Hello,

We make floor-care machines for a large appliance company that sells them to pet owners. They renegotiate our contract every year. The working parts you buy in must therefore be available from more than one source.

We need a robotic vacuum cleaner, 100,000 a year. It must pass under furniture 110 mm high, measure at most 390 mm across without its side brush, and weigh at most 4 kg. It should run for 65 minutes on a charge at 0.25 m/s or more, sweep a path at least 200 mm wide, and reach 20 mm past its body along walls. The dirt bin must hold 0.2 kg and at least 0.8 litre.

It works among long hair, on hard floors and short rugs. It must notice stairs, being lifted, and furniture in front of it at a push below 5 N. Meeting a wall at full speed puts 125 N on its front. People lean on the top with 150 N and push the charger plug in with 30 N.

The charger gives 24 V, 1 A, through a 5.5 x 2.1 mm plug. Our dock gives the same through two sprung contacts. They stand 88 mm apart, 136 mm ahead of the robot's middle, and rise to 14 mm above the floor.

The owner needs a display at least 110 mm wide, five commands on the robot (go, mode, charge, mute, checkup), and an infrared remote that works from any side. The range also promises UV light on the floor. Owners must be able to change the brushes, filter and battery with one cross-head screwdriver. IEC 60335-2-2 applies.

We are plastics moulders with a hand assembly line. Our toolroom builds straight side cores, but no unscrewing or collapsing cores.

Regards,
Head of Product

**Design reasoning**

## What fixes the size

The roller sets the diameter. A 234 mm bristle length needs end caps, a gear case on the left and a bearing block on the right. With its screw tab, that reaches 158 mm from the middle. On the roller's line, 40 mm ahead of centre, a nose of radius 168 is 163 mm wide to each side. A 350 mm body therefore just holds it, and 390 isn't needed.

The load cases are 125 N on the bumper, 150 N on the top, 30 N on the inlet and the robot's weight, 3.65 x 9.81 = 36 N.

## Where everything goes

| Choice | Taken | Alternative | Why it loses |
|---|---|---|---|
| Drive wheels | 34 mm behind centre, roller and battery ahead | On the centre line, with all the rest 34 mm further forward | The caster's socket would end 139 + 22 + 34 = 195 mm ahead, already at the limit before its wall and the bumper |
| Wheel motors | Upright, outboard, with a worm | Lying across the body, with spur gears | Motor and shaft need 49 mm inboard of each wheel. That leaves 130 mm for a bin whose mouth is 144 wide; a 390 body gives 170 against today's 204 |
| Fan | In the bin | In the body | It frees about 0.27 L, but needs a second air joint that opens at each emptying |

The wheel position has a price. The robot turns about a point 34 mm behind its middle, so its nose sweeps a radius of about 210 mm.

## Moving over the floor

Each wheel has a 370-size motor at 4,800 rpm, a single-start worm, a 24/12-tooth compound gear and a 30-tooth output gear. That is 24 x 30/12 = 60:1, or 80 rpm. On a 70 mm tyre it gives 0.29 m/s.

At 45% efficiency, 4 mNm becomes 0.11 Nm, or 3.1 N at each tyre. If a rug resists with a tenth of the weight, it needs 3.6 N against 6.2 N from the pair. Stall gives 0.45 Nm, or 12.9 N a wheel. With 60% of the weight on the wheels and friction of 0.6, both slip at 13 N together, before the motors stall. The worm costs about 2 W more than spur gears would.

Each module slides 16 mm on two 4 mm steel rods. The wheel stands 25.5 mm inboard of them, and the bushes bear 60 mm apart, or 53 at full drop. At a friction of 0.2, the overhang costs at most 2 x 0.2 x 25.5/53 = 19% of the load, so the module doesn't jam. A switch at the end of the drop reports a lifted robot.

When someone leans over the wheels, each carries (150 + 21)/2 = 86 N. The overhang raises this to 142 N at the 9 x 8 mm bronze bush, or 2 MPa.

## Getting hair and dirt into the bin

The roller's 385-size motor drives two spur stages, 36/12 x 28/14 = 6:1, for 1,000 rpm. Its 0.06 Nm gives 3.3 N at the bristle tips. The V of the bristles gathers dirt toward the throat, and a rubber blade behind it stops 0.2 mm above the floor.

The side brush has a 370-size motor too, with the wheels' worm and compound gear and a 20-tooth output, for 40:1 and 120 rpm. Its 0.07 Nm gives 1.6 N at the tips.

Hair guards and felt washers protect the roller's ends. The wheel gear case reaches into the hub's dish as a labyrinth.

Air passes bin, foam, pleated filter and a 56 mm impeller, which sits directly on its motor at 12,000 rpm. A lip at the bin's mouth leans outward, so suction presses it to the chassis.

## Meeting furniture, stairs and people

The bumper moves 4 mm back on four posts, which stop in slots of the cover. If two posts take 125 N at their tips, each bends by 62 N x 8.7 mm, about 20 MPa at the root. The switches trip after 1.3 mm, where the springs give 2.5 N.

Four downward sensors watch for stairs, and five look out through the bumper. The infrared receiver looks up at a mirror cone, which brings in light from all round.

The cover's ribs hang 0.5 mm above a ribbed bridge that joins the wheel towers, and the bridge lies 0.4 mm above the bin's lid. Cover, bridge and bin therefore share the load of a leaning hand.

## Materials and processes

| Pieces | Material | Process, and what it asks |
|---|---|---|
| Chassis, battery door | PC-ABS V0 | Moulded; flame retardant round the battery |
| Cover, receiver inset | PC-ABS | Moulded, painted outside |
| Bumper, wheel cover, bin, deck, lid | PC-ABS | Moulded; 0.6 to 1 degree of draft on deep walls |
| Hood, dirt sensor strip, lip, carrier, wheel hubs, surround, buttons, fan mount, roller caps, end block | ABS | Moulded |
| Reflector, receiver cone | ABS | Moulded, chrome plated |
| Dome, stripe, cliff windows, encoder caps | PC | Moulded |
| Display lens, lamp window | Acrylic | Moulded |
| Gear cases and lids, compound gears, rod bushes, caster roller, latch | Acetal | Moulded; slides well |
| Output gears, motor pinion, caster fork, side brush hub | PA6 | Moulded; the hub's drooping tuft holes are drilled, which avoids angled cores |
| Impeller | PA6-GF30 | Moulded |
| Roller core; blade | ABS; NBR | Cut from extruded lengths |
| Tyres; bumper strip, mouth seal | NR; EPDM | Pressed |
| Worms | Brass | Turned; thread and bore in one set-up |
| Motor plates; charging plates; bin contacts | Galvanised steel; brass; phosphor bronze | Stamped |
| Spindle and roller bushes | Bronze | Sintered |
| Bin electrodes | Brass | Cold headed |
| Washers, seals, prefilter | Felt, foam | Die cut |
| Springs | Spring and stainless steel | Coiled |
| Circuit boards | FR4 | Etched and reflowed |

Left and right wheel gear cases are mirrored, which means four moulds.

## Bought parts and wiring

Motor frames, 18650 cells, tact switches, rocker and screws are common sizes. The motors' knurled shafts, battery pack, filter, UV lamp, display module, wound bristle rows, knurled guide rods and long-stroke bumper switches are made to order.

Leads run from the main board over the battery. Those to the cover have loops, so it can be plugged in while raised. Each wheel lead hangs free to follow the suspension. Two spring contacts feed the fan in the bin.

## Assembly and service

Wheel modules, roller drive, caster, roller and bin are built aside. The chassis is filled mostly from above, then the wheel cover and main board are screwed down. The cover, with its display, bumper and sensors, is plugged in and held by six screws from below. Battery, roller, lip and side brush follow from underneath.

The owner removes one screw for the roller, one for the side brush and two for the battery door. The filter lies under the bin's snapped lid.

## Check against the brief

| Target | Verdict |
|---|---|
| 110 mm high; 390 mm across | Met: 99; about 352 over the bumper's rubber |
| 4 kg | Expected: 3.65, an estimate only 9% below the limit; the parts, with wires and board components, have to be added up and a sample weighed |
| 65 minutes | Met with a new pack: 50.4 Wh x 0.85/34 W = 1.26 h, or 76 minutes, at the mean draw; 3,000 mAh cells would give 64.8. At 2.8 A the 3,500 mAh cells would last only 64 minutes, so a shunt on the main board reads the whole draw, and above 2.7 A the program slows the fan. That leaves 3.5 x 0.85/2.7 = 1.10 h, or 66 minutes, too close to rest on an assumed 85%: a discharge test must set the limit. An aged pack falls short: below 3.0 Ah at the mean draw, and almost at once at 2.7 A. The fan's limit must therefore fall with the pack's capacity, and the buyer has yet to say whether 65 minutes must last the pack's life |
| 0.25 m/s | Met: 0.29 |
| 200 mm path | Met: 234 |
| 20 mm reach along walls | Missed: the side brush reaches 23 past the rim diagonally ahead, but sideways only 102 + 43.5 = 145.5 from the middle, 29.5 short of a wall beside the robot. The two must add up to 175 + 20 = 195. Bristles reaching 195 - 102 = 93 from today's hub would catch in the roller, so the brush must move outward, perhaps beside a roller cut back toward 200; where it can go, and whether its longer sweep disturbs the stair sensors, has to be worked out |
| 0.2 kg, 0.8 L | Met as room: about 250 cm² x 43 mm, less 0.08 L for the filter basket, is 1.0 L. Missed in use: only about 0.35 L lies below the mouth's sill, and the mouth has no flap, so dirt above the sill can fall back out when the fan stops. It needs a light one that the air lifts; its hinge, and its swing in front of the filter basket, have to be worked out, and whether it still opens against a heap above the sill, and sheds hair, is to be tested |
| Push below 5 N | To be tested: 2.5 N from the springs, plus switches and friction |
| 125 N on the front | Met in the posts for a single blow: about 20 MPa, where PC-ABS yields at about 50. Not shown for repeated ones: the posts' sharp roots need a radius, then an endurance test together with the walls of the cover's slots |
| 150 N on the top | To be tested behind the display, where cover, bridge and bin share it. Met by the display's lens: 3.5 mm thick and merely resting on its edges, it bends about 0.18 x 150 x 67²/(3,000 x 3.5³) = 0.9 mm, and the LCD is 1.7 below; at 2.5 mm it would bend 2.6 and press on the LCD. The narrow bar under its rear edge is to be tested. Not shown for the receiver's dome, the highest point: its board hangs on two screws 18 mm ahead of it and 4 mm behind a rib, which pulls each with 150 x 22/4/2 = 410 N. It needs two more screws behind the dome |
| 30 N on the plug | Met: 30 N x 24 mm at the switch's cut-out gives about 17 MPa in the panel's ribs, a third of PC-ABS's yield |
| Stairs, lifting | To be tested; no stair sensor faces rearward, so the robot could back down a stair onto someone. Its program must therefore let it reverse only over floor that its wheels have just crossed, or off the dock, which the manual must keep well away from stairs |
| Charger, dock | Met: standard socket; plates at 88 and 136 mm, 11 mm above the floor, which presses the 14 mm contacts down by 3 |
| Display, commands | Met: 127 mm window, five keys |
| Remote from any side, UV light | To be tested; the lamp's window needs an acrylic grade that passes UV-A, and the drop switches must put the lamp out |
| Hair, hard floors, short rugs | To be tested, on rugs also for drag at the roller's gear case |
| One screwdriver | Met: the battery door's 2.9 mm screws have a size 1 cross, like those of the brushes; 2.2 mm screws would have size 0 and need a second driver |
| More than one source | Missed for the made-to-order parts until second makers are approved; each part needs samples from two, made to one drawing, before series production |
| IEC 60335-2-2 | To be tested; of the mouldings, only chassis and battery door are V0. The bin holds the fan's electrodes, so it must pass the glow-wire test, which a V0 grade alone doesn't prove |
| Side cores; 100,000 a year | Met: all cores pull straight; volume processes throughout |

Two more points are open. The roller's gear case hangs 3.5 mm above the floor, so a higher hard sill meets it. A smaller output gear would raise it; the buyer has yet to say which sills count. The bumper covers the front 160 degrees, slides rearward and yaws by only about a degree, so it feels glancing side contacts poorly. It needs sideways travel, unless the outer wall sensors prove able to catch these.

The model that follows doesn't yet contain the side brush's new place, the flap at the bin's mouth, the radius at the bumper's posts or the dome's extra screws, and all four hold up its release for tooling. The second makers must be approved before series production.

design.py (build123d, millimetres) builds the pieces and their assembly, and ends with product, the parts list, where each made piece names the folder of its shop programs. Its other words: bodies: what moves as one, the first standing still; joins: how the copies of a body hold; joints: a tree, each at 0 in the pose drawn; stops: copies that meet at the end of a range; couples: gears, screws, belts and cables; followers: pushed along until they touch; rolls: how it runs on the floor; springs: their two ends; cables: drawn only; order: each copy with the way it comes from, and how far; show: about six seconds of the product at work; along: threaded on before the wire is fixed; bends: pressed aside as the other moves; limbs: a latch, tab or flap that bends as part of its piece; yearly: how many are made in a year; spec: the ratings, loads, sizes and flows of such a product; drives: what moves each axis; tools: tool points with their payload. Part 1 of 4:

FILE: design.py
"""+y is forward, +x its right side, the floor is z = 0."""
import functools
import math

from build123d import *


# ---------------------------------------------------------------- sizes
# Moulding and fastening
SHELL, WALL, RIB = 3.5, 2, 1.5
STEP = 3  # the deepest wall that goes without draft
DRAFT, DEEP_DRAFT = 1, 0.6
PLAY = 0.2
SNUG = 0.99  # a moulded hole, as a share of the pin that is pressed into it
BOSS, PILOT, CLEAR = 6.5, 2.4, 3.2  # for 2.9 thread-forming screws
SMALL_BOSS, SMALL_PILOT, SMALL_CLEAR = 5, 1.8, 2.5  # for 2.2 thread-forming screws
EAR = 2.5  # thickness of a screwed lug
FLUSH_HEAD, FLUSH_HEAD_H = 5.5, 1.7  # ISO 7050 countersunk head of a 2.9 screw
BOARD = 1.6

# Body
RADIUS, HEIGHT = 175, 99
BASE_Z, SEAM_Z, TOP_Z, LEDGE_Z = 11.5, 36, 84.5, 80  # heights of underside, seam, dish and ledge
FLOOR_Z, CEILING_Z, UNDER_LEDGE_Z = BASE_Z + SHELL, TOP_Z - SHELL, LEDGE_Z - 2.5
NOSE_R, SHOULDER_Y = 168, 24  # the body is smaller where the bumper wraps it
BROW_R, BROW_BLEND, BROW_FILLET = 146, 20, 1.4  # the cover's front edge: an arc that turns out to each side
BROW_POINT, BROW_SLANT = (168.4, 25.9), 26.5
COVER_OUTSIDE = [(0, TOP_Z), (153, TOP_Z, 42), (166.5, 91.5, 7), (174.1, 87, 4), (RADIUS, SEAM_Z)]
COVER_INSIDE = [(0, CEILING_Z), (153.7, CEILING_Z, 45), (166.4, 87.6, 4), (170.7, 84.9, 1), (RADIUS - SHELL, SEAM_Z)]
RIB_PITCH, RIB_FIELD_R = 21, 134
SHELL_POSTS, POST_Z, POST_D = [(68, 121), (159, 25), (132, -93)], 66, 12

# Bumper
BUMPER_AHEAD, BUMPER_GAP, BUMPER_TRAVEL, BUMPER_BOTTOM_Z = 1, 5.3, 4, 15
BUMPER_R = 174.6
BUMPER_OUTSIDE = [(140, 83.3), (164, 84.5, 12), (169.5, 89.5, 3), (BUMPER_R - 0.9, 89, 3), (BUMPER_R, BUMPER_BOTTOM_Z)]
BUMPER_INSIDE = [(140, LEDGE_Z + PLAY), (163.5, LEDGE_Z + PLAY, 12), (170.8, 86, 1), (BUMPER_R - STEP, BUMPER_BOTTOM_Z)]
STRIPE_Z, STRIPE_H, STRIPE_ARC, STRIPE_T, SIGHT_H = 62, 17, 72, 1.6, 11  # translucent stripe
FENDER_Z, FENDER_H, FENDER_ARC = 22, 10, 78  # rubber strip
GUIDE_POSTS, GUIDE_Z = [(52, 151), (132, 95)], 72  # the outer pair carries the springs
YAW_ROOM = 0.9  # the inner posts' extra play to each side, so that a corner can give alone
BUMPER_SPRING_D, BUMPER_SPRING_L, BUMPER_SPRING_Y, BUMPER_SPRING_Z = 5.5, 7.5, 86.2, 76.8  # its front end
FINGER_T, FINGER_PUSH = 2, 0.4  # a finger on each outer post lifts the spring off the front of its window
CARRIER_R, CARRIER_END_Y, CARRIER_Z = (152, 167), 58.5, 52
CARRIER_SCREWS = [(160, 10), (156, 49)]  # radius, angle
WALL_SENSOR_R, WALL_SENSOR_ANGLES, WALL_BOARD = 158, (-63, -31.5, 0, 31.5, 63), (18, 19.5)
WALL_LENS = 4
TOUCH_R, TOUCH_ANGLE = 168, 41

# Microswitches
MICRO, MICRO_HOLES = (12.8, 5.8, 6.5), (3.25, -5)
PLUNGER_OUT, PLUNGER_TRAVEL, PLUNGER_PRESSED = 1.8, 1.2, 0.9  # they trip at 0.5
TOUCH_OUT, TOUCH_TRAVEL = 3.4, 3.2  # the bumper's have a long overtravel: 0.5 idle, then pressed 2.5 head-on and 1.7 by a corner

# Receiver
DOME_D, DOME_Y = 22, 115
INSET_R, INSET_SLANT, INSET_GROOVE, INSET_TOP_Z = 12.7, 29, 2.5, 86.5
INSET_SCREW, RECEIVER_Z = (13, 133), 76
RECEIVER_BOARD = (36, 38)
FOCUS_Z, CONE_TIP_Z, CONE_R, CONE_PEG, CONE_PEG_Z = RECEIVER_Z + 4, 90.3, 5.5, 2, 93.5  # the receiver's lens, and the mirror over it

# Display
PANEL_W, PANEL_REAR, PANEL_FRONT, PANEL_CORNER, PANEL_TOP_Z = 136.4, 1.5, 87, 6, 87
VIEW_W, VIEW_REAR, VIEW_FRONT, NOTCH_X, NOTCH_REAR = 127, 18.5, 83.8, 36.5, 14.8
BUTTONS, BUTTON_GAP, BUTTON_FRONT = 5, 0.6, 11.2
BUTTON_PITCH, BUTTON_Y = PANEL_W / BUTTONS, (PANEL_REAR + BUTTON_FRONT) / 2
BUTTON_XS = [(k - 2) * BUTTON_PITCH for k in range(BUTTONS)]
GLASS_W, GLASS_REAR, GLASS_FRONT, LENS_T, LCD_T = 132, 13.6, 85, 3.5, 4.3
BEZEL_T, BEZEL_REAR, LCD_GAP = 1, BUTTON_FRONT + 0.4, 1.7  # the lens lies on a shelf of the cover, clear of the LCD
LENS_Z = PANEL_TOP_Z - BEZEL_T - LENS_T
DISPLAY_Z = LENS_Z - LCD_GAP - LCD_T  # top of the display board
DISPLAY_BOARD = (-78, 78, -14, 92)
DISPLAY_SCREWS = [(-74, -2), (74, -2), (-74, 87), (74, 87), (-BUTTON_PITCH / 2, -3), (BUTTON_PITCH / 2, -3)]
BUTTON_BAR_Y, BUTTON_PEG_X, BUTTON_ARM_Z, TACT_H = -11, 41, CEILING_Z - 2.2, 4.3
BUTTON_HOLE, BUTTON_SLOT = 2.15, 0.7  # a hole on one peg places the strip; the slot on the other is this much longer

# Gears, all 20 degree involutes
MODULE, SHIFT = 0.8, 0.3
WORM_D, WORM_L, WORM_REACH = 8, 11, 12.5  # pitch diameter, length, and its middle from the motor plate's seat
WORM_WHEEL, PINION, WHEEL_GEAR, BRUSH_GEAR = 24, 12, 30, 20
ROLLER_STEP_GEAR, ROLLER_STEP_PINION, ROLLER_GEAR = 36, 14, 28
WORM_SPAN = (WORM_D + MODULE * WORM_WHEEL) / 2
WORM_WHEEL_T, PINION_T, GEAR_T, GEAR_PIN = 4.5, 8, 7, 3
SPINDLE_D, SPINDLE_FLATS = 9, 7

# Motors
SMALL_CAN, SMALL_CAN_L, SMALL_SHAFT, SMALL_NOSE, SMALL_HOLES = 24.4, 30.8, 2, 6.4, 17  # 370 frame, two M3
MOTOR_PLATE_T, MOTOR_EAR, MOTOR_EAR_W, MOTOR_PLATE_HALF = 1, 14.1, 5.8, 11.6
LARGE_CAN, ROLLER_CAN_L, FAN_CAN_L, LARGE_SHAFT, LARGE_NOSE, MOTOR_HOLES = 27.7, 38, 32.6, 2.3, 10, 16  # 385 and 365 frames, two M2.5
SHAFT_L, FAN_SHAFT_L, TIP_L = 18, 11, 2.2  # a wheel motor's shaft runs on past its worm, into a bearing of the gear case
TAG_W, TAG_T, TAG_L, TAG_SLOT = 2.8, 0.5, 4, 1
KNURL = 0.012

# Wheel modules. Their own axes: x forward, y up, z along the axle, from the joint of the gear case.
WHEEL_X, WHEEL_Y, WHEEL_D, WHEEL_W, RIM_D, TREAD_BLOCKS = 124, -34, 70, 20, 56, 18
WHEEL_Z = WHEEL_D / 2
CASE_X, WHEEL_DROP = 149.5, 16
IDLER_DROP = 8
IDLER_AT = (math.sqrt((MODULE * (PINION + WHEEL_GEAR) / 2) ** 2 - IDLER_DROP ** 2), -IDLER_DROP)
MOTOR_AT = (IDLER_AT[0] + WORM_SPAN, WORM_REACH - IDLER_DROP)
CASE_INNER, CASE_OUTER = 10.6, 5.6  # depths of the two halves
RODS, ROD_D, ROD_L, ROD_Z, SLEEVE = (-21, 48), 4, 70, 10.5, (5, 24)  # the rods are pressed into the inner case, and slide in a bush below and one above
ROD_BUSH_D, ROD_BUSH_L, ROD_BUSH_BOSS, BUSH_LAND, BUSH_GRIP, FLANGE_D, FLANGE_T = 6.3, 12.5, 9.4, 2.8, 0.1, 8, 1
ROD_PLAY = 0.3  # in the bushes; it takes up what the rods' spacing differs from that of their seats
CASE_SCREWS = [(-12.5, 19.5), (11.3, 19.5), (38.5, -4.5)]
BUSH_D, BUSH_L, BUSH_Z, WHEEL_PIN_L, WHEEL_PIN_Z = 12.5, 8, -19, 24, -17.2
SPRING_D, SPRING_SEAT, SPRING_PEG = 11.5, 16, 9
ROOF_Z, ROOF_T = 72, 3.5  # underside and thickness of the wheel cover
BRIDGE_Y, TOWER_POSTS, TOWER_POST_Z = (-68, -18), [(113, -81), (146, -70), (112, 13)], 38
DROP_SWITCH_AT, DROP_SWITCH_Z = (162.7, WHEEL_Y + 8), 26.8  # its face looks up
SPLINES, TYRE_STRETCH = 6, 1.6
ENCODER_D, ENCODER_Z, MAGNET_Z, MAGNET_T = 22, 1.2, 4.9, 2  # heights over the motor's back
CAP_D, CAP_H, CAP_GRIP, LEAD_ANGLE = 27, 13.7, 5, 50

# Roller. The gear case's own axes: x rearward, y up, z outward, from the motor's face.
ROLLER_Y, ROLLER_D, ROLLER_Z = 40, 36, 18
CORE_D, CORE_WALL, CORE_HALF, ROLLER_HALF, SQUARE = 14, 2, 118, 131, 6.5
BRISTLE_ROWS, ROW_TUFTS = 3, 40
TUNNEL_R, TUNNEL_WALL, TUNNEL_HALF = 19.3, 2.4, 128
THROAT_HALF, THROAT_FRONT, THROAT_Z, SILL_Z, MOUTH_HALF, MOUTH_TOP_Z = 75, 33, 48, 32, 72, 55.5
HOOD_SCREWS = [(-83.5, 12), (83.5, 12), (-55, 41), (0, 41), (55, 41)]
DIRT_SENSOR, DIRT_SENSOR_D, STRIP_SCREW, STRIP_Z = (28, 13), 15, (50, 15), 63
STEP_AT = MODULE * (ROLLER_STEP_PINION + ROLLER_GEAR) / 2
ROLLER_MOTOR_AT = STEP_AT + MODULE * (PINION + ROLLER_STEP_GEAR) / 2
DRIVE_DEPTH, DRIVE_GEAR_Z, DRIVE_STEP_Z, JOURNAL_D, ROLLER_GEAR_T, SOCKET_L = 16.5, 5.3, 11.6, 12, 6, 6.2
DRIVE_SCREWS, DRIVE_FOOT, DRIVE_FOOT_Z = [(-18.8, 23), (18.8, 23), (0, 54)], (24.5, 7), 26
END_BLOCK_R, END_BLOCK_L, END_SCREW_X, END_BUSH = 9.5, 9.5, 153.5, (5, 8, 7)
INSERT_HOLE, INSERT_L = 4, 6  # M3 heat-set insert
LIP_HALF, LIP_SCREWS, LIP_REAR = 128, [(40, 9), (123, 12)], 2
BLADE_HALF, BLADE_T, BLADE_TRAIL, BLADE_FOOT_Y, BLADE_TIP_Z = 126, 1, 10, 15.5, 0.2  # it leans back, and folds over what it meets

# Side brush
BRUSH_AT, BRUSH_R, TUFTS, FIRST_TUFT, TUFT_SPREAD = (102, 118), 43.5, 12, 3, 14
HUB_R, HUB_TOP_Z, TUFT_Z, TUFT_D, TUFT_HOLE_L = 14, BASE_Z - 0.3, 8, 2.5, 4.5
TUFT_DROOP, TUFT_LIE = 18, 13.6  # as set in the hub, and as the floor bends it
BRUSH_IDLER = (BRUSH_AT[0], BRUSH_AT[1] - MODULE * (PINION + BRUSH_GEAR) / 2)
BRUSH_MOTOR = (BRUSH_AT[0] - WORM_REACH, BRUSH_IDLER[1] - WORM_SPAN, 27.5)
BRUSH_BUSH_L, VENT_AT = 4.5, (104, 72)
BRUSH_LID_SCREWS = [(76, 74.8), (76, 108.4), (118, 108)]

# Caster
CASTER_Y, CASTER_TRAIL, CASTER_D, CASTER_W = 139, 8, 18, 16
SOCKET_R, SOCKET_Z, STEM_Z, STEM_L, STEM_TOP_Z = 22, 27, 19.2, 36, 51  # the stem runs in two rod bushes
FORK_Z, FORK_TOP_Z = 5.5, SOCKET_Z - 2

# Underside fittings
CLIFF_R, CLIFF_ANGLES, CLIFF_BOARD, CLIFF_SCREW, CLIFF_LENS, CLIFF_Z = 156, (-56, -17, 17, 56), (33, 13), 13.5, 5.2, 24
CLIFF_SLOT, CLIFF_BAFFLE = (10, 8), 1.6  # a rib of the opaque chassis parts each pair of windows
PLATE_AT, PLATE, PLATE_FACE, PLATE_T, TAB_W, TAB_FOLD = (44, 136), (32, 14), 29, 0.46, 4, 3
LAMP_AT, LAMP_WINDOW, LAMP_D, LAMP_L, LAMP_Z, REFLECTOR_EAR, REFLECTOR_Z = (-93, 86), (34, 16), 5, 40, 21, 14.5, 23
LAMP_BOARD, LAMP_BOARD_AT = (32, 24), (-96, 116)
LAMP_KEEPER, LAMP_KEEPER_Z = (LAMP_BOARD_AT[0], LAMP_BOARD_AT[1] + 5.6), FLOOR_Z + LAMP_BOARD[1] + 0.05  # a wide screw head keeps the board in its slots
BATTERY, BATTERY_AT = (78, 39, 39), (-5.5, 86.5)
BAY_HALF, BAY_Y, BAY_Z = 45.5, (66.3, 106.7), 53.3
DOOR_HALF, DOOR_Y, DOOR_SCREW = 50, (63, 115), (44, 111)
TONGUE_X, TONGUE_W, TONGUE_L, TONGUE_T = 28, 16, 1.8, 1.2  # two tongues carry the door's rear edge
LABEL, LABEL_AT, LABEL_DEPTH = (48, 38), (78, -20), 0.4
SWITCH_X, SWITCH_Y, SWITCH_Z, INLET_Z, SWITCH_CUT = 170.5, 10, 46, 63, (8.6, 13.5)
MAIN_BOARD, MAIN_AT, MAIN_Z, MAIN_NOTCH = (176, 68), (0, 98), 60, (62, 114)
MAIN_SCREWS, MAIN_RESTS = [(-70, 68.5), (84, 68.5), (0, 127)], [(-72, 108), (57, 111), (-38, 80), (0, 80), (32, 80)]

PLUGS = {  # on the main board: x, y, turn
    "roller": (-58, 69, 0), "wheel drop": (-44, 69, 0), "display": (-22, 69, 0), "hood": (4, 69, 0), "battery": (44, 76.5, 0), "side panel": (65, 76.5, 0),
    "left wheel": (-83, 81, 90), "lamp": (-83, 94, 90), "left cliff": (-83, 105.5, 90), "right wheel": (83, 81, 90), "side brush": (83, 94, 90), "right cliff": (83, 105.5, 90),
    "left bumper": (-48, 127, 0), "receiver": (-14, 127, 0), "plates": (14, 127, 0), "right bumper": (48, 127, 0)}
DISPLAY_PLUG, RECEIVER_PLUG, CLIFF_PLUG, WALL_PLUG, LAMP_PLUG, LAMP_PADS = (-22, 34), (-13.5, -8), (0, -3.6), (0, 5.8), (-3, 8.5), ((-12.5, 8.5), (12.5, 8.5))  # on their own boards
HARNESS_Z, BATTERY_PLUG, BATTERY_PLUG_AT = 71, (8, 24, 14), (40.5, 88)
PH_PITCH = 2  # JST PH, the main board's signal plugs

# Bin
BIN_HALF, BIN_FRONT, BIN_R, BIN_TOP_Z, BIN_WALL = 102, -0.85, 174.8, 68.6, 3
BIN_Z, DECK_Z, BIN_TRAVEL, LID_T = FLOOR_Z + 0.05, 61.5, 180, 3
SOLE_CENTRE, SOLE_R, SOLE_CORNER = -196, 113, -129
FAN_Y, FAN_Z, WELL_R, FAN_BOSS_R, FAN_BOSS_Z, FAN_SCREW_X, MOUNT_FOOT_Z = -124, 47, 38, 27, 7, 32, 25
IMPELLER_D, IMPELLER_Z, BLADES, INLET_D = 56, 52, 11, 30
FILTER, FILTER_Y, FILTER_FRAME, FOAM_T = (128, 54, 10), -50, 3, 2.2
FILTER_SEAL_T, LID_SEAL_T, LID_SEAL_W, LID_SEAL_SQUEEZE = 3, 2, 4, 0.7
FILTER_Z = DECK_Z + LID_T - FILTER[2] - FOAM_T
ELECTRODE_X, ELECTRODE_Z, CONTACT_Y, CONTACT_Z = 93, 46, 14, 28
LATCH_Y, LATCH_Z, LATCH_W, LATCH_T, LATCH_TRAVEL, LATCH_SPRING_L = -169.2, 44, 26, 3, 3, 14
LUG_W, LUG_L = 8, 4  # the latch's lug rises against a tongue of the fan mount
LATCH_RISE = 2.3  # the hook's tip over the lid; its ramp begins inside the lid's slot
GRIP_HALF, GRIP_Y, GRIP_Z = 33, -153.5, 20  # fingers go in under the rear wall while the thumb presses the latch
RAIL_X, DECK_RIBS, LEAD_X = 3 * RIB_PITCH, (-16, -66, -120), BIN_HALF - 5.5  # the rails under the cover keep the bin level on its way in
BARB_YS, BARB_X, BARB_Z, BARB_W, BARB_REACH = (-40, -95), 55, 65, 11, 0.65
BARB_BACKS = {"+X": 40, "-X": 40, "+Y": 0}  # slopes: the front pair are hooks, the others let go when the rear is lifted
SEAL_T, SEAL_FOOT, SEAL_WALL, SEAL_REACH, SEAL_LEAN = 2.7, 2.2, 0.8, 4.6, 58  # the chassis bends the lip by 0.75, and by 0.45 with the bin back on its latch

UP, DOWN = (0, 0, 1), (0, 0, -1)


# ---------------------------------------------------------------- sketches and features
def polar(radius, angle, centre=(0, 0)):
    """A point at an angle from straight ahead, toward the right."""
    return centre[0] + radius * math.sin(math.radians(angle)), centre[1] + radius * math.cos(math.radians(angle))


def both(*points):
    """Each point on the right and on the left."""
    return [(side * x, y) for x, y in points for side in (1, -1)]


def outline(*corners):
    """A polygon; a corner (x, y, r) is rounded."""
    with BuildSketch() as sketch:
        Polygon(*[corner[:2] for corner in corners], align=None)
        for x, y, radius in (corner for corner in corners if len(corner) == 3):
            fillet(sketch.vertices().sort_by_distance((x, y, 0))[0], radius)
    return sketch.sketch


def patch(x0, x1, y0, y1, radius=0):
    """A rectangle between two x and two y."""
    return outline(*[(x, y, radius) if radius else (x, y) for x, y in ((x0, y0), (x1, y0), (x1, y1), (x0, y1))])


def centred(length, width, at=(0, 0), radius=0):
    return patch(at[0] - length / 2, at[0] + length / 2, at[1] - width / 2, at[1] + width / 2, radius)


def discs(diameter, *centres):
    with BuildSketch() as sketch:
        with Locations(*(centres or [(0, 0)])):
            Circle(diameter / 2)
    return sketch.sketch


def track(start, end, width):
    """A slot between the centres of its ends."""
    run = Vector(end) - Vector(start)
    with BuildSketch() as sketch:
        with Locations(Vector(start) + run / 2):
            SlotCenterToCenter(run.length, width, rotation=math.degrees(math.atan2(run.Y, run.X)))
    return sketch.sketch


def merged(*sketches, less=(), within=None):
    with BuildSketch() as sketch:
        add(sketches)
        if within is not None:
            add(within, mode=Mode.INTERSECT)
        if less:
            add(less, mode=Mode.SUBTRACT)
    return sketch.sketch


def ring_of(sketch, count, start=0):
    return merged(*[Rot(0, 0, start + 360 * k / count) * sketch for k in range(count)])


def flatted(diameter, across):
    """A round with two flats."""
    return merged(discs(diameter), within=centred(across, 2 * diameter))


def drafted(sketch, start, end, draft=DRAFT, on=Plane.XY):
    """The sketch raised from one height to another; its sides lean in by the draft."""
    way, solids = math.copysign(1, end - start), []
    for face in sketch.faces():
        solid = Solid.extrude(face, (0, 0, end - start))
        if draft:
            sides = [side for side in solid.faces() if abs(side.normal_at().Z) < 0.5]
            solid = solid.draft(sides, Plane(origin=(0, 0, 0), z_dir=(0, 0, way)), draft)
        solids.append(solid.moved(on.location * Pos(0, 0, start)))
    return solids


def pad(sketch, start, end, draft=DRAFT, on=Plane.XY):
    add(drafted(sketch, start, end, draft, on))


def pocket(sketch, start, end, draft=DRAFT, on=Plane.XY):
    add(drafted(sketch, start, end, draft, on), mode=Mode.SUBTRACT)


def cores(diameter, centres, mouth, bottom):
    """Cored holes; deep ones narrow from the mouth."""
    return drafted(discs(diameter, *centres), mouth, bottom, DEEP_DRAFT if abs(mouth - bottom) > STEP + 0.01 else 0)


def holes(diameter, centres, mouth, bottom):
    add(cores(diameter, centres, mouth, bottom), mode=Mode.SUBTRACT)


def seats(diameter, centres, mouth, bottom):
    """Straight holes, for what is pressed in."""
    pocket(discs(diameter, *centres), mouth, bottom, 0)


def countersinks(centres, face, way):
    """Seats for flush heads; `way` is 1 if the screws point up."""
    r, land = FLUSH_HEAD / 2 + 0.1, FLUSH_HEAD_H - (FLUSH_HEAD - 2.9) / 2 - 0.1
    add([turned((0, 0), (r, 0), (r, way * land), (1, way * (land + r - 1)), (0, way * (land + r - 1)), at=(*centre, face)) for centre in centres], mode=Mode.SUBTRACT)


def landed_seat(diameter, mouth, bottom, at=(0, 0)):
    """A deep press seat: a straight land at its bottom, and a drafted way in."""
    land = bottom + math.copysign(2, mouth - bottom)
    seats(diameter, [at], land, bottom)
    pocket(discs(diameter, at), land, mouth, -DEEP_DRAFT)


def bush_seats(centres, mouth, end):
    """Press seats for rod bushes: a tight land, then the bush's own taper, which leaves its bore true."""
    plan, land = discs(ROD_BUSH_D - BUSH_GRIP, *centres), mouth + math.copysign(BUSH_LAND, end - mouth)
    return [*drafted(plan, mouth, land, 0), *drafted(plan, land, end, DEEP_DRAFT)]


def section(*corners):
    """Half of a round piece's section, as (radius, height)."""
    return Plane.XZ * outline(*corners)


def turned(*corners, arc=360, at=(0, 0, 0), on=Plane.XY):
    """A solid of revolution; a part of a turn lies evenly about straight ahead."""
    solid = Solid.revolve(section(*corners).face(), arc, Axis.Z)
    return solid.moved(on.location * Pos(*at) * Rot(0, 0, 90 - arc / 2))


def paired(solids):
    """The solids and their mirror images on the left."""
    return [*solids, *[solid.mirror(Plane.YZ) for solid in solids]]


def common(solid, *others):
    """What the solid shares with the others."""
    return solid.cut(*solid.cut(*others).solids()).solids()


def rim_place(radius, angle, z=0):
    """A place on the rim whose y points outward."""
    return Pos(*polar(radius, angle), z) * Rot(0, 0, -angle)


def motor_plate_slots(depth):
    """Room in one half of a gear case for a motor plate's ears and a screw head; y runs up the motor from the plate's seat."""
    ears = patch(-MOTOR_EAR - 0.6, MOTOR_EAR + 0.6, -0.1, MOTOR_PLATE_T + 0.15)
    return [*drafted(ears, 0, math.copysign(STEP, depth), 0), *drafted(patch(-3.4, 3.4, -2.9, 0.6), 0, depth, DEEP_DRAFT)]


def motor_screw_hood(way):
    """The wall round that screw head."""
    return drafted(patch(-5.1, 5.1, -4.7, 0), 0, way * (MOTOR_PLATE_HALF + 1.8))


def teeth(count, shift=0, backlash=0.14):
    """A spur gear's outline with a tooth on +x."""
    angle, pitch = math.radians(20), MODULE * count / 2
    base, tip, root = pitch * math.cos(angle), pitch + MODULE * (0.9 + shift), pitch - MODULE * (1.25 - shift)
    involute = lambda r: math.tan(a := math.acos(min(base / r, 1))) - a
    half = lambda r: (MODULE * (math.pi / 2 + 2 * shift * math.tan(angle)) - backlash) / (2 * pitch) + involute(pitch) - involute(r)
    at = lambda r, a: (r * math.cos(a), r * math.sin(a))
    foot, step = max(base, root), 2 * math.pi / count
    with BuildLine() as tooth:
        for side in (-1, 1):
            ThreePointArc(*[at(r, side * half(r)) for r in (foot, 0.6 * foot + 0.4 * tip, tip)])
            if root < foot:
                Line(at(root, side * half(foot)), at(foot, side * half(foot)))
        Line(at(tip, -half(tip)), at(tip, half(tip)))
        Line(at(root, half(foot)), at(root, step - half(foot)))
    face = Face(Wire([edge.rotate(Axis.Z, 360 * k / count) for k in range(count) for edge in tooth.edges()]))
    return face if face.normal_at().Z > 0 else -face


def meshed(turn, count, mate_count, toward):
    """The turn of a mate that lies in the direction `toward` from a gear with this turn."""
    return (toward + 180 + 180 / mate_count + (toward - turn) * count / mate_count) % (360 / mate_count)


# ---------------------------------------------------------------- cover, bumper, receiver, display
def brow(grow=0):
    """All that lies behind the cover's front edge, grown outward."""
    slope = math.tan(math.radians(BROW_SLANT))
    height = lambda x: BROW_POINT[1] + (BROW_POINT[0] - x) * slope + grow / math.cos(math.radians(BROW_SLANT))
    far = RADIUS + 15
    with BuildSketch() as sketch:
        add(Rot(0, 0, -90) * discs(2 * (BROW_R + grow)))
        add(outline((-far, -far), (far, -far), (far, height(far)), (0, height(0)), (-far, height(far))))
        fillet(sketch.vertices().filter_by(lambda corner: 100 < abs(corner.X) < BROW_R + grow and corner.Y > 0), BROW_BLEND - grow)
    return sketch.sketch


def wedge(radius, reach=60):
    """The receiver inset's plan: round behind the dome, opening toward the front."""
    slant = math.radians(INSET_SLANT)
    tip = DOME_Y - radius / math.sin(slant)
    half = (DOME_Y + reach - tip) * math.tan(slant)
    return outline((0, tip, radius), (half, DOME_Y + reach), (-half, DOME_Y + reach))


def panel(grow=0):
    return patch(-PANEL_W / 2 - grow, PANEL_W / 2 + grow, PANEL_REAR - grow, PANEL_FRONT + grow, PANEL_CORNER + grow)


def glass(grow=0):
    return patch(-GLASS_W / 2 - grow, GLASS_W / 2 + grow, GLASS_REAR - grow, GLASS_FRONT + grow, 4 + grow)


def view():
    """What is seen of the LCD."""
    half = VIEW_W / 2
    return outline((-half, VIEW_FRONT, 2.5), (-half, VIEW_REAR, 2.5), (NOTCH_X - 1.5, VIEW_REAR, 1.5), (NOTCH_X, NOTCH_REAR, 1.5), (half, NOTCH_REAR, 2.5), (half, VIEW_FRONT, 2.5))


@functools.cache
def cover_room():
    """The hollow under the cover and its ledge."""
    with BuildPart() as room:
        add(turned(*COVER_INSIDE, (0, SEAM_Z)))
        pocket(merged(discs(3 * RADIUS), less=[brow(-2.5)]), HEIGHT, UNDER_LEDGE_Z, -DRAFT)
        pocket(wedge(INSET_R + INSET_GROOVE + WALL), TOP_Z, UNDER_LEDGE_Z)
        pocket(discs(BOSS + 0.7, *both(*SHELL_POSTS)), TOP_Z + SHELL, POST_Z, DEEP_DRAFT)  # bosses for the shell screws
        pocket(merged(*[patch(side * RAIL_X - 1.05, side * RAIL_X + 1.05, -RADIUS, BRIDGE_Y[0] - 1) for side in (1, -1)]), TOP_Z + SHELL, ROOF_Z, DEEP_DRAFT)  # rails over the bin
    return room.part


def cover_notches():
    """Gaps in the skirt for the bin and for the switch panel."""
    return [*drafted(patch(-BIN_HALF - 1.1, BIN_HALF + 1.1, -RADIUS - 40, -120), SEAM_Z, BIN_TOP_Z + LID_T + 0.4, DEEP_DRAFT),
            *drafted(patch(160, RADIUS + 40, SWITCH_Y - 9.5, SWITCH_Y + 9.5), SEAM_Z, INLET_Z + 8.5, DEEP_DRAFT)]


def inner_guide(width):
    x, y = GUIDE_POSTS[0]
    return centred(width + 2 * YAW_ROOM, width + BUMPER_TRAVEL, (x, y - BUMPER_TRAVEL / 2), width / 2)


def guide_slots():
    """Slots for the bumper's posts; behind each outer one, a slit for its finger and a window that holds its spring squeezed."""
    x, y = GUIDE_POSTS[1]
    slit = patch(x - FINGER_T / 2 - 0.3, x + FINGER_T / 2 + 0.3, BUMPER_SPRING_Y - BUMPER_TRAVEL - 0.5, y)
    slots = drafted(merged(inner_guide(BOSS + 0.45), track((x, y), (x, y - BUMPER_TRAVEL), BOSS + 0.45), slit), LEDGE_Z, GUIDE_Z, DEEP_DRAFT)
    half = BUMPER_SPRING_D / 2 + 0.25
    window = drafted(patch(x - half, x + half, BUMPER_SPRING_Y - BUMPER_SPRING_L - 0.05, BUMPER_SPRING_Y + FINGER_PUSH), LEDGE_Z, BUMPER_SPRING_Z - BUMPER_SPRING_D / 2 - 0.1, DEEP_DRAFT)
    return paired(slots + window)


def creases(solid, above):
    """The sharp edges whose middles lie above a height."""
    def sharp(edge):
        normals = [face.normal_at(edge @ 0.5) for face in solid.faces() if any(edge.is_same(side) for side in face.edges())]
        return len(normals) == 2 and normals[0].get_angle(normals[1]) > 20
    return [edge for edge in solid.edges() if (edge @ 0.5).Z > above and sharp(edge)]


def make_cover():
    skin = turned(*COVER_OUTSIDE, (0, SEAM_Z))
    with BuildPart() as cover:
        add(skin)
        add(drafted(brow(0.7), SEAM_Z - 1, HEIGHT, 0.8), mode=Mode.INTERSECT)
        fillet(creases(cover.part, SEAM_Z + 1), BROW_FILLET)
        pad(merged(discs(2 * NOSE_R + 0.6, (0, -2)), within=patch(-RADIUS, RADIUS, SHOULDER_Y - 4, RADIUS)), UNDER_LEDGE_Z, LEDGE_Z, 0)
        pocket(wedge(INSET_R + INSET_GROOVE), INSET_TOP_Z, LEDGE_Z)
        pocket(wedge(INSET_R + INSET_GROOVE + 1), TOP_Z + 0.4, TOP_Z - 0.7, 45)
        add(cover_room(), mode=Mode.SUBTRACT)
        add(cover_notches(), mode=Mode.SUBTRACT)
        pocket(panel(PLAY), TOP_Z, LENS_Z, 0)
        fillet([edge for edge in cover.edges() if abs((edge @ 0.5).Z - TOP_Z) < 0.01 and abs((edge @ 0.5).X) < PANEL_W / 2 + 1 and 0 < (edge @ 0.5).Y < PANEL_FRONT + 1], 0.6)
        pocket(merged(view(), merged(panel(PLAY), within=patch(-RADIUS, RADIUS, 0, BEZEL_REAR))), LENS_Z, CEILING_Z, 0)
        pad(patch(-PANEL_W / 2 - 2, PANEL_W / 2 + 2, BEZEL_REAR + 0.1, GLASS_REAR - 0.3), CEILING_Z, DISPLAY_Z, DEEP_DRAFT)  # rib under the shelf's rear bar
        # Stiffening grid, clear of the display and the receiver
        lines = [k * RIB_PITCH for k in range(-6, 7)]
        grid = merged(*[centred(1.8, 2 * RADIUS, (at, 0)) for at in lines], *[centred(2 * RADIUS, 1.8, (0, at)) for at in lines], within=discs(2 * RIB_FIELD_R),
                      less=[patch(DISPLAY_BOARD[0] - 5.1, DISPLAY_BOARD[1] + 5.1, DISPLAY_BOARD[2] - 6.1, DISPLAY_BOARD[3] + 4), patch(-76, 76, PANEL_FRONT, RADIUS)])
        pad(grid, CEILING_Z, CEILING_Z - STEP, 0)
        # Bosses for the carrier and the display board
        carrier_bosses = both(*[polar(*screw) for screw in CARRIER_SCREWS])
        pad(discs(BOSS + 0.3, *carrier_bosses), UNDER_LEDGE_Z, CARRIER_Z, DEEP_DRAFT)
        pad(discs(SMALL_BOSS, *DISPLAY_SCREWS), CEILING_Z, DISPLAY_Z)
        pad(discs(2, *both((BUTTON_PEG_X, BUTTON_BAR_Y))), CEILING_Z, CEILING_Z - STEP, 0)
        pad(centred(20, RIB, (0, INSET_SCREW[1] + 4)), UNDER_LEDGE_Z, RECEIVER_Z, 0)
        # Ribs that keep the wall sensors in their slots
        pad(merged(*[rim_place(WALL_SENSOR_R, angle) * centred(RIB, 5) for angle in WALL_SENSOR_ANGLES]), UNDER_LEDGE_Z, CARRIER_Z + WALL_BOARD[1] + PLAY)
        # Guides for the bumper
        x, y = GUIDE_POSTS[1]
        add(paired(drafted(merged(inner_guide(BOSS + 4.2), track((x, y), (x, BUMPER_SPRING_Y - BUMPER_SPRING_L + 1.8), BOSS + 4.2)), UNDER_LEDGE_Z, GUIDE_Z)))
        add(guide_slots(), mode=Mode.SUBTRACT)
        holes(PILOT, both(SHELL_POSTS[0]), POST_Z, CEILING_Z)
        holes(PILOT, both(*SHELL_POSTS[1:]), POST_Z, CEILING_Z + 3)
        holes(PILOT, carrier_bosses, CARRIER_Z, UNDER_LEDGE_Z)
        holes(SMALL_PILOT, DISPLAY_SCREWS, DISPLAY_Z, CEILING_Z + 1.2)
        holes(DOME_D + 0.4, [(0, DOME_Y)], UNDER_LEDGE_Z, LEDGE_Z)
        holes(SMALL_BOSS + 0.3, both(INSET_SCREW), UNDER_LEDGE_Z, LEDGE_Z)
    return cover.part


def bumper_face(z):
    """The radius of the bumper's outer face at a height."""
    (top_r, top_z, _), (bottom_r, bottom_z) = BUMPER_OUTSIDE[-2:]
    return bottom_r + (top_r - bottom_r) * (z - bottom_z) / (top_z - bottom_z)


def band(z, height, inner, outer, arc, flare=0):
    """A strip round the bumper, between two distances from its face; it widens outward by the flare."""
    low, high = z - height / 2, z + height / 2
    return turned((bumper_face(low) + inner, low), (bumper_face(low) + outer, low - flare), (bumper_face(high) + outer, high + flare), (bumper_face(high) + inner, high), arc=2 * arc, at=(0, BUMPER_AHEAD, 0))


def bumper_room():
    return turned(*BUMPER_INSIDE, (0, BUMPER_BOTTOM_Z), (0, LEDGE_Z + PLAY), at=(0, BUMPER_AHEAD, 0))


def bumper_windows():
    """The stripe's recess, and the openings that the wall sensors look through."""
    sight = band(STRIPE_Z, SIGHT_H, -STEP - 0.5, 0, STRIPE_ARC - 2, 0.3)
    mullion = outline((28, RADIUS + 10), (68, RADIUS + 10), (69, 150), (27, 150))
    return [band(STRIPE_Z, STRIPE_H, -STRIPE_T, 1, STRIPE_ARC, 0.2), *sight.cut(*paired(drafted(mullion, STRIPE_Z - STRIPE_H, STRIPE_Z + STRIPE_H, 0))).solids()]


def make_bumper():
    with BuildPart() as bumper:
        add(turned(*BUMPER_OUTSIDE, (BUMPER_OUTSIDE[0][0], BUMPER_BOTTOM_Z), at=(0, BUMPER_AHEAD, 0)))
        pocket(brow(BUMPER_GAP + 0.2), HEIGHT, BUMPER_BOTTOM_Z - 1, DEEP_DRAFT)
        fillet(creases(bumper.part, BUMPER_BOTTOM_Z + 1), BROW_FILLET)
        add(bumper_room(), mode=Mode.SUBTRACT)
        add(bumper_windows(), mode=Mode.SUBTRACT)
        # Posts that slide in the ledge
        pad(discs(BOSS + 0.1, *both(*GUIDE_POSTS)), LEDGE_Z + 3, GUIDE_Z - PLAY, DEEP_DRAFT)
        # Their fingers; a ramp pushes each spring back as the bumper goes on
        (x, y), tip = GUIDE_POSTS[1], BUMPER_SPRING_Y
        ramp = outline((tip - 1, GUIDE_Z), (tip + 1.2, GUIDE_Z), (tip - 1, GUIDE_Z + 3.3))
        finger = drafted(patch(x - FINGER_T / 2, x + FINGER_T / 2, tip - 0.04, y), LEDGE_Z + 1, GUIDE_Z + 0.3, DEEP_DRAFT)[0]
        add(paired(finger.cut(*drafted(ramp, x - FINGER_T, x + FINGER_T, 0, Plane.YZ)).solids()))
        holes(PILOT, both(*GUIDE_POSTS), GUIDE_Z - PLAY, LEDGE_Z + 2)
    return bumper.part


def make_stripe():
    """Infrared-clear band in the bumper."""
    with BuildPart() as stripe:
        add(band(STRIPE_Z, STRIPE_H - PLAY, -STRIPE_T, 0, STRIPE_ARC - 0.1))
    return stripe.part


def make_fender():
    """Rubber strip low on the bumper."""
    with BuildPart() as fender:
        add(band(FENDER_Z, FENDER_H, 0, 1, FENDER_ARC, -0.8))
    return fender.part


def touch_screws(outward=0):
    x, y = MICRO_HOLES
    return [tuple((rim_place(TOUCH_R, side * TOUCH_ANGLE) * Pos(*hole)).position)[:2] for side in (1, -1) for hole in both((x, y + outward))]


def make_carrier():
    """Arc under the ledge that holds the wall sensors and the touch switches."""
    inner, outer = CARRIER_R
    under, (width, _) = CARRIER_Z - EAR, WALL_BOARD
    posts = [solid for side in (1, -1) for solid in drafted(centred(4.4, 5.6, (side * (width / 2 + 0.2), 0)), CARRIER_Z, CARRIER_Z + 12)]
    slot = drafted(centred(width + 0.2, BOARD + 0.2), CARRIER_Z + 12, CARRIER_Z, DEEP_DRAFT)
    with BuildPart() as carrier:
        add(turned((inner, CARRIER_Z), (outer, CARRIER_Z), (outer - 0.2, under - 5), (outer - 1.7, under - 5), (outer - 1.9, under), (inner, under), arc=180))
        pocket(patch(-RADIUS, RADIUS, -10, CARRIER_END_Y), under - 6, CARRIER_Z + 1)
        add([rim_place(WALL_SENSOR_R, angle) * post for angle in WALL_SENSOR_ANGLES for post in posts])
        add([rim_place(WALL_SENSOR_R, angle) * slot[0] for angle in WALL_SENSOR_ANGLES], mode=Mode.SUBTRACT)
        # An opaque fin between each sensor's emitter and receiver
        pad(merged(*[rim_place(WALL_SENSOR_R, angle) * patch(-0.8, 0.8, BOARD / 2 + 0.3, outer - WALL_SENSOR_R - 0.5) for angle in WALL_SENSOR_ANGLES]), CARRIER_Z, CARRIER_Z + 13.5, DEEP_DRAFT)
        pad(merged(*[track(start, end, 4.4) for start, end in zip(touch_screws(), touch_screws(1.1))]), under, under - STEP, 0)
        holes(1.65, touch_screws(), CARRIER_Z, under - STEP)
        holes(CLEAR, both(*[polar(*screw) for screw in CARRIER_SCREWS]), under, CARRIER_Z)
    return carrier.part


def make_inset():
    wall = 1.5
    with BuildPart() as inset:
        pad(merged(wedge(INSET_R + 0.1), within=brow()), LEDGE_Z, INSET_TOP_Z)
        fillet(inset.edges().group_by(Axis.Z)[-1], 1.5)
        pocket(merged(wedge(INSET_R - wall + 0.2), within=brow(-wall)), LEDGE_Z, INSET_TOP_Z - WALL)
        seats(DOME_D + 0.2, [(0, DOME_Y)], INSET_TOP_Z - WALL - 1, INSET_TOP_Z + 1)
        pad(discs(SMALL_BOSS, *both(INSET_SCREW)), INSET_TOP_Z - WALL, RECEIVER_Z)
        holes(SMALL_PILOT, both(INSET_SCREW), RECEIVER_Z, INSET_TOP_Z - WALL)
    return inset.part


def make_dome():
    radius, height, flange, wall = DOME_D / 2, HEIGHT - RECEIVER_Z, UNDER_LEDGE_Z - RECEIVER_Z, 1.5
    with BuildPart() as dome:
        for r, mode in ((radius, Mode.ADD), (radius - wall, Mode.SUBTRACT)):
            with BuildSketch(Plane.XZ):
                with BuildLine():
                    crown = (0.3, height - radius + r)
                    Polyline(crown, (0, crown[1]), (0, 0), (r + 0.05, 0), (r - 0.1, height - radius))
                    RadiusArc((r - 0.1, height - radius), crown, -r)
                make_face()
            revolve(axis=Axis.Z, mode=mode)
        pad(merged(discs(DOME_D + 4), less=[discs(DOME_D - 1)]), 0, flange, 0)
        pad(discs(CONE_PEG), height - wall + 0.3, CONE_PEG_Z - RECEIVER_Z, DEEP_DRAFT)
    return dome.part


def make_cone():
    """A mirror in the dome's crown. Its flank follows a parabola, which turns level light from all round down onto the receiver."""
    rise = CONE_TIP_Z - FOCUS_Z
    tip, middle, rim = [(r, FOCUS_Z + math.sqrt(rise * (rise + 2 * r))) for r in (0.4, CONE_R / 2, CONE_R)]
    top = rim[1] + 0.6
    with BuildPart() as cone:
        with BuildSketch(Plane.XZ):
            with BuildLine():
                Polyline(rim, (CONE_R, top), (0, top), (0, tip[1]), tip)
                ThreePointArc(tip, middle, rim)
            make_face()
        revolve(axis=Axis.Z)
        holes(CONE_PEG + 0.04, [(0, 0)], top, CONE_PEG_Z)
    return cone.part


def make_surround():
    with BuildPart() as surround:
        pad(merged(panel(0.05), within=patch(-RADIUS, RADIUS, BEZEL_REAR, RADIUS)), LENS_Z, PANEL_TOP_Z, DEEP_DRAFT)
        fillet(surround.edges().group_by(Axis.Z)[-1], 0.8)
        pocket(glass(PLAY), LENS_Z, LENS_Z + LENS_T, DEEP_DRAFT)
        pocket(view(), LENS_Z + LENS_T, PANEL_TOP_Z, -30)
    return surround.part


def make_lens():
    with BuildPart() as lens:
        pad(glass(), 0, LENS_T, DEEP_DRAFT)
    return lens.part


def make_lcd():
    with BuildPart() as lcd:
        pad(glass(), 0, LCD_T, 0)
    return lcd.part


def button_caps(shrink=0):
    keys = [centred(BUTTON_PITCH - BUTTON_GAP - 2 * shrink + 4 * (abs(x) > 2 * BUTTON_PITCH - 1), BUTTON_FRONT - PANEL_REAR - 2 * shrink + 2, (x + math.copysign(2, x) * (abs(x) > 2 * BUTTON_PITCH - 1), BUTTON_Y - 1)) for x in BUTTON_XS]
    return merged(*keys, within=panel(-0.1 - shrink))


def make_buttons():
    """Five keys, each on two springy arms from one bar."""
    arm_z, wall = BUTTON_ARM_Z, 1.3
    with BuildPart() as buttons:
        pad(button_caps(), arm_z, PANEL_TOP_Z)
        fillet(buttons.edges().group_by(Axis.Z)[-1], 0.6)
        pocket(button_caps(wall), arm_z, PANEL_TOP_Z - wall)
        # Stems, arms and bar
        pad(discs(2.4, *[(x, BUTTON_Y) for x in BUTTON_XS]), PANEL_TOP_Z - wall, DISPLAY_Z + TACT_H)
        pad(merged(*[patch(x + side * 6 - 1.25, x + side * 6 + 1.25, BUTTON_BAR_Y, PANEL_REAR + 1) for x in BUTTON_XS for side in (1, -1)]), arm_z, arm_z + 1, 0)
        bar = merged(centred(PANEL_W - 8, 3, (0, BUTTON_BAR_Y)), discs(5, *both((BUTTON_PEG_X, BUTTON_BAR_Y))))
        pad(bar, arm_z, CEILING_Z)
        pad(bar, arm_z, DISPLAY_Z)
        holes(BUTTON_HOLE, [(BUTTON_PEG_X, BUTTON_BAR_Y)], CEILING_Z, DISPLAY_Z)
        pocket(track(*[(side * BUTTON_SLOT / 2 - BUTTON_PEG_X, BUTTON_BAR_Y) for side in (-1, 1)], BUTTON_HOLE), CEILING_Z, DISPLAY_Z, DEEP_DRAFT)
    return buttons.part


# ---------------------------------------------------------------- chassis and its fittings
def sole(grow=0):
    """The plan of the bin's sole, which shows through the chassis."""
    return merged(discs(2 * (SOLE_R + grow), (0, SOLE_CENTRE)), patch(-RADIUS, RADIUS, -2 * RADIUS, SOLE_CORNER + grow))


def tub(inset, bottom):
    """The chassis's outer form, or its room: a round nose between wider shoulders."""
    corner = lambda r: [(r - 1.5, bottom), (r, bottom + 1.5)] if inset else [(r, bottom, 5)]
    ring = lambda radius: turned((0, bottom), *corner(radius - 0.6), (radius, SEAM_Z), (0, SEAM_Z))
    with BuildPart() as form:
        add(ring(RADIUS - inset))
        pocket(patch(-2 * RADIUS, 2 * RADIUS, SHOULDER_Y - inset - 0.4, 2 * RADIUS), bottom, SEAM_Z)
        add(ring(NOSE_R - min(inset, 2.5)))
        pocket(patch(SWITCH_X - 0.3 - min(inset, 2.5), 2 * RADIUS, SWITCH_Y - 7 - inset, SWITCH_Y + 7 + inset), bottom, SEAM_Z, DEEP_DRAFT)
    return form.part


def tunnel(radius, x0, x1, bottom=BASE_Z):
    """A vault over the roller's axis, open to the floor."""
    profile = merged(discs(2 * radius, (ROLLER_Y, ROLLER_Z)), within=patch(0, 100, ROLLER_Z, 100))
    legs = outline((ROLLER_Y - radius, ROLLER_Z), (ROLLER_Y - radius - 0.15, bottom), (ROLLER_Y + radius + 0.15, bottom), (ROLLER_Y + radius, ROLLER_Z))
    vault = drafted(merged(profile, legs), x0 - 1, x1 + 1, 0, Plane.YZ)[0]
    return common(vault, *drafted(patch(x0 - 0.3, x1 + 0.3, 0, 100), bottom, 50, DEEP_DRAFT))


def throat():
    """The way up from the roller to the bin's mouth; its floor is a ramp."""
    rear = ROLLER_Y - TUNNEL_R
    profile = outline((3, THROAT_Z), (3.3, SILL_Z), (rear + 0.5, BASE_Z + 1), (THROAT_FRONT - 0.3, ROLLER_Z + TUNNEL_R - 2), (THROAT_FRONT, THROAT_Z))
    duct = drafted(profile, -THROAT_HALF - 1, THROAT_HALF + 1, 0, Plane.YZ)[0]
    return common(duct, *drafted(patch(-THROAT_HALF, THROAT_HALF, -10, 60), THROAT_Z, BASE_Z, DEEP_DRAFT))


def ramp_hollow():
    """The ramp is cored out from below, but for two screw bosses."""
    profile = outline((3.2, BASE_Z), (18.6, BASE_Z), (3.7, 28.3), (3.5, 28.3))
    hollow = drafted(profile, -THROAT_HALF - 1, THROAT_HALF + 1, 0, Plane.YZ)[0]
    hollow = common(hollow, *drafted(patch(-THROAT_HALF + 0.5, THROAT_HALF - 0.5, -10, 60), BASE_Z, THROAT_Z))[0]
    return hollow.cut(*drafted(discs(BOSS, *both(LIP_SCREWS[0])), SILL_Z, BASE_Z)).solids()


def brush_chamber(grow=0):
    """Room for the side brush's gears and worm."""
    x, y, _ = BRUSH_MOTOR
    return merged(discs(18.6 + 2 * grow, BRUSH_AT), discs(22.2 + 2 * grow, BRUSH_IDLER), patch(x + WALL - grow, x + SHAFT_L + 2 + grow, y - 5.6 - grow, y + 12 + grow))


def wheel_opening(grow=0):
    x0, x1 = WHEEL_X - WHEEL_W / 2 - 1.5 - grow, WHEEL_X + WHEEL_W / 2 + 1.5 + grow
    return merged(patch(x0, x1, WHEEL_Y - WHEEL_D / 2 - 1.5 - grow, WHEEL_Y + WHEEL_D / 2 + 1.5 + grow),
                  patch(x0 - 5.5, CASE_X + CASE_OUTER + 3 + grow, WHEEL_Y - 16.3 - grow, WHEEL_Y + 16.3 + grow),
                  patch(x0, CASE_X + CASE_OUTER + 3 + grow, WHEEL_Y, WHEEL_Y + 42 + grow), less=[patch(0, x1, WHEEL_Y + WHEEL_D / 2 + 1.5 + grow, 50)])


def wheel_openings():
    return paired(drafted(wheel_opening(), BASE_Z, FLOOR_Z + STEP, DEEP_DRAFT))


def drop_switch_nest():
    """Two ribs from the rim and a wall between them; the wheel cover keeps the switch in their notch."""
    (x, y), (length, width, height) = DROP_SWITCH_AT, MICRO
    ribs = [patch(x - 4.4, math.sqrt((RADIUS - 2.6) ** 2 - at ** 2), at - 1.3, at + 1.3) for at in (y - length / 2 - 0.5, y + length / 2 + 0.5)]
    nest = drafted(merged(*ribs, patch(x - 4.4, x - 2.7, y - length / 2, y + length / 2)), FLOOR_Z, DROP_SWITCH_Z, DEEP_DRAFT)[0]
    return nest.cut(*drafted(centred(width + 0.3, length + 0.3, DROP_SWITCH_AT), DROP_SWITCH_Z, DROP_SWITCH_Z - height, DEEP_DRAFT)).solids()


def cliff_places(z=0):
    return [rim_place(CLIFF_R, angle, z) for angle in CLIFF_ANGLES]


def cliff_half(width, gap):
    """One window's half of a cliff sensor's slot."""
    return merged(track((0, 0), (CLIFF_SLOT[0] / 2, 0), width), within=patch(CLIFF_BAFFLE / 2 + gap, 20, -20, 20))


def cliff_window_places(z=0):
    return [place * Rot(0, 0, turn) for place in cliff_places(z) for turn in (0, 180)]


def cliff_screws():
    return [tuple((place * Pos(side * CLIFF_SCREW, 0)).position)[:2] for place in cliff_places() for side in (1, -1)]


DRIVE_FEET = [(-ROLLER_HALF - DRIVE_FOOT[1], ROLLER_Y + side * DRIVE_FOOT[0]) for side in (1, -1)]
REFLECTOR_SCREWS = [(LAMP_AT[0], LAMP_AT[1] + side * REFLECTOR_EAR) for side in (1, -1)]

ROD_FEET = both(*[(CASE_X, WHEEL_Y + rod) for rod in RODS])
ROD_FOOT_Z = WHEEL_Z + SLEEVE[0] - WHEEL_DROP
ROD_HEAD_Z = WHEEL_Z + SLEEVE[1]
BRUSH_PIN_Z, GEAR_FLOOR_Z = BASE_Z + WALL, BRUSH_MOTOR[2] - WORM_WHEEL_T / 2 - PINION_T - 0.15
BRUSH_SEAT = Pos(*BRUSH_MOTOR) * Rot(0, 0, 90)
TAB_X = PLATE[0] / 2 - PLATE_T / 2


@functools.cache
def chassis_pockets():
    """All that is sunk into the chassis from below."""
    return [*tunnel(TUNNEL_R, -TUNNEL_HALF, TUNNEL_HALF), *tunnel(9, -ROLLER_HALF - 1, 0), *tunnel(END_BLOCK_R + 0.3, 0, ROLLER_HALF + END_BLOCK_L + 7), *ramp_hollow(),
            *drafted(patch(-BAY_HALF, BAY_HALF, *BAY_Y, 2), BASE_Z, BAY_Z, DEEP_DRAFT),
            *drafted(patch(-DOOR_HALF - PLAY, DOOR_HALF + PLAY, DOOR_Y[0] - PLAY, DOOR_Y[1] + PLAY, 3), BASE_Z, BASE_Z + EAR, 0),
            *drafted(discs(2 * SOCKET_R, (0, CASTER_Y)), BASE_Z, SOCKET_Z), *bush_seats([(0, CASTER_Y)], SOCKET_Z, (SOCKET_Z + STEM_TOP_Z) / 2),
            *[Pos(0, CASTER_Y) * Rot(0, 0, angle) * drafted(centred(5, 8, (0, -SOCKET_R)), BASE_Z, BASE_Z + WALL, 0)[0] for angle in (45, -45)],  # notches to prise the caster out
            *drafted(merged(*[centred(*LABEL, at, 2) for at in both(LABEL_AT)]), BASE_Z, BASE_Z + LABEL_DEPTH, 0),
            *drafted(discs(POST_D - 3.8, *both(*SHELL_POSTS)), BASE_Z, POST_Z - SHELL, DEEP_DRAFT),
            *cores(3.8, MAIN_SCREWS, BASE_Z, MAIN_Z - 13), *cores(3.6, HOOD_SCREWS[:2], BASE_Z, THROAT_Z - 12), *cores(3.6, both(*TOWER_POSTS), BASE_Z, TOWER_POST_Z - 12),
            *cores(PILOT, both(*LIP_SCREWS), BASE_Z, BASE_Z + 8.5), *drafted(discs(INSERT_HOLE, (END_SCREW_X, ROLLER_Y)), BASE_Z, BASE_Z + INSERT_L + 2, 0),
            *cores(PILOT, both(DOOR_SCREW), BASE_Z, BASE_Z + 11.2)]


@functools.cache
def chassis_gaps():
    """What is cut through its walls from above: the throat, the bin's doorway, the way for the battery's lead, room for the side brush's lid, and the ledges for the door's tongues."""
    return [*throat(), *drafted(patch(-MOUTH_HALF, MOUTH_HALF, -1, 4), THROAT_Z, SILL_Z),
            *drafted(patch(-BIN_HALF - 0.6, BIN_HALF + 0.6, -RADIUS - 40, -120), SEAM_Z + 4, FLOOR_Z, DEEP_DRAFT),
            *drafted(patch(BAY_HALF - 7, BAY_HALF + 5, BAY_Y[0] + 3, BAY_Y[0] + 12), BAY_Z + EAR, BAY_Z - 12), *drafted(discs(27, BRUSH_AT), SEAM_Z, BRUSH_MOTOR[2]),
            *paired(drafted(patch(TONGUE_X - TONGUE_W / 2 - 0.5, TONGUE_X + TONGUE_W / 2 + 0.5, DOOR_Y[0] - TONGUE_L - 0.3, DOOR_Y[0] + 0.6), BASE_Z + EAR - TONGUE_T - 0.05, ROLLER_Z + 8, -DEEP_DRAFT))]


def switch_holes():
    on = Plane.YZ
    return [*drafted(centred(*SWITCH_CUT, (SWITCH_Y, SWITCH_Z)), SWITCH_X - 3.5, RADIUS + 40, 0, on), *drafted(discs(8.2, (SWITCH_Y, INLET_Z)), SWITCH_X - 3.5, RADIUS + 40, 0, on)]
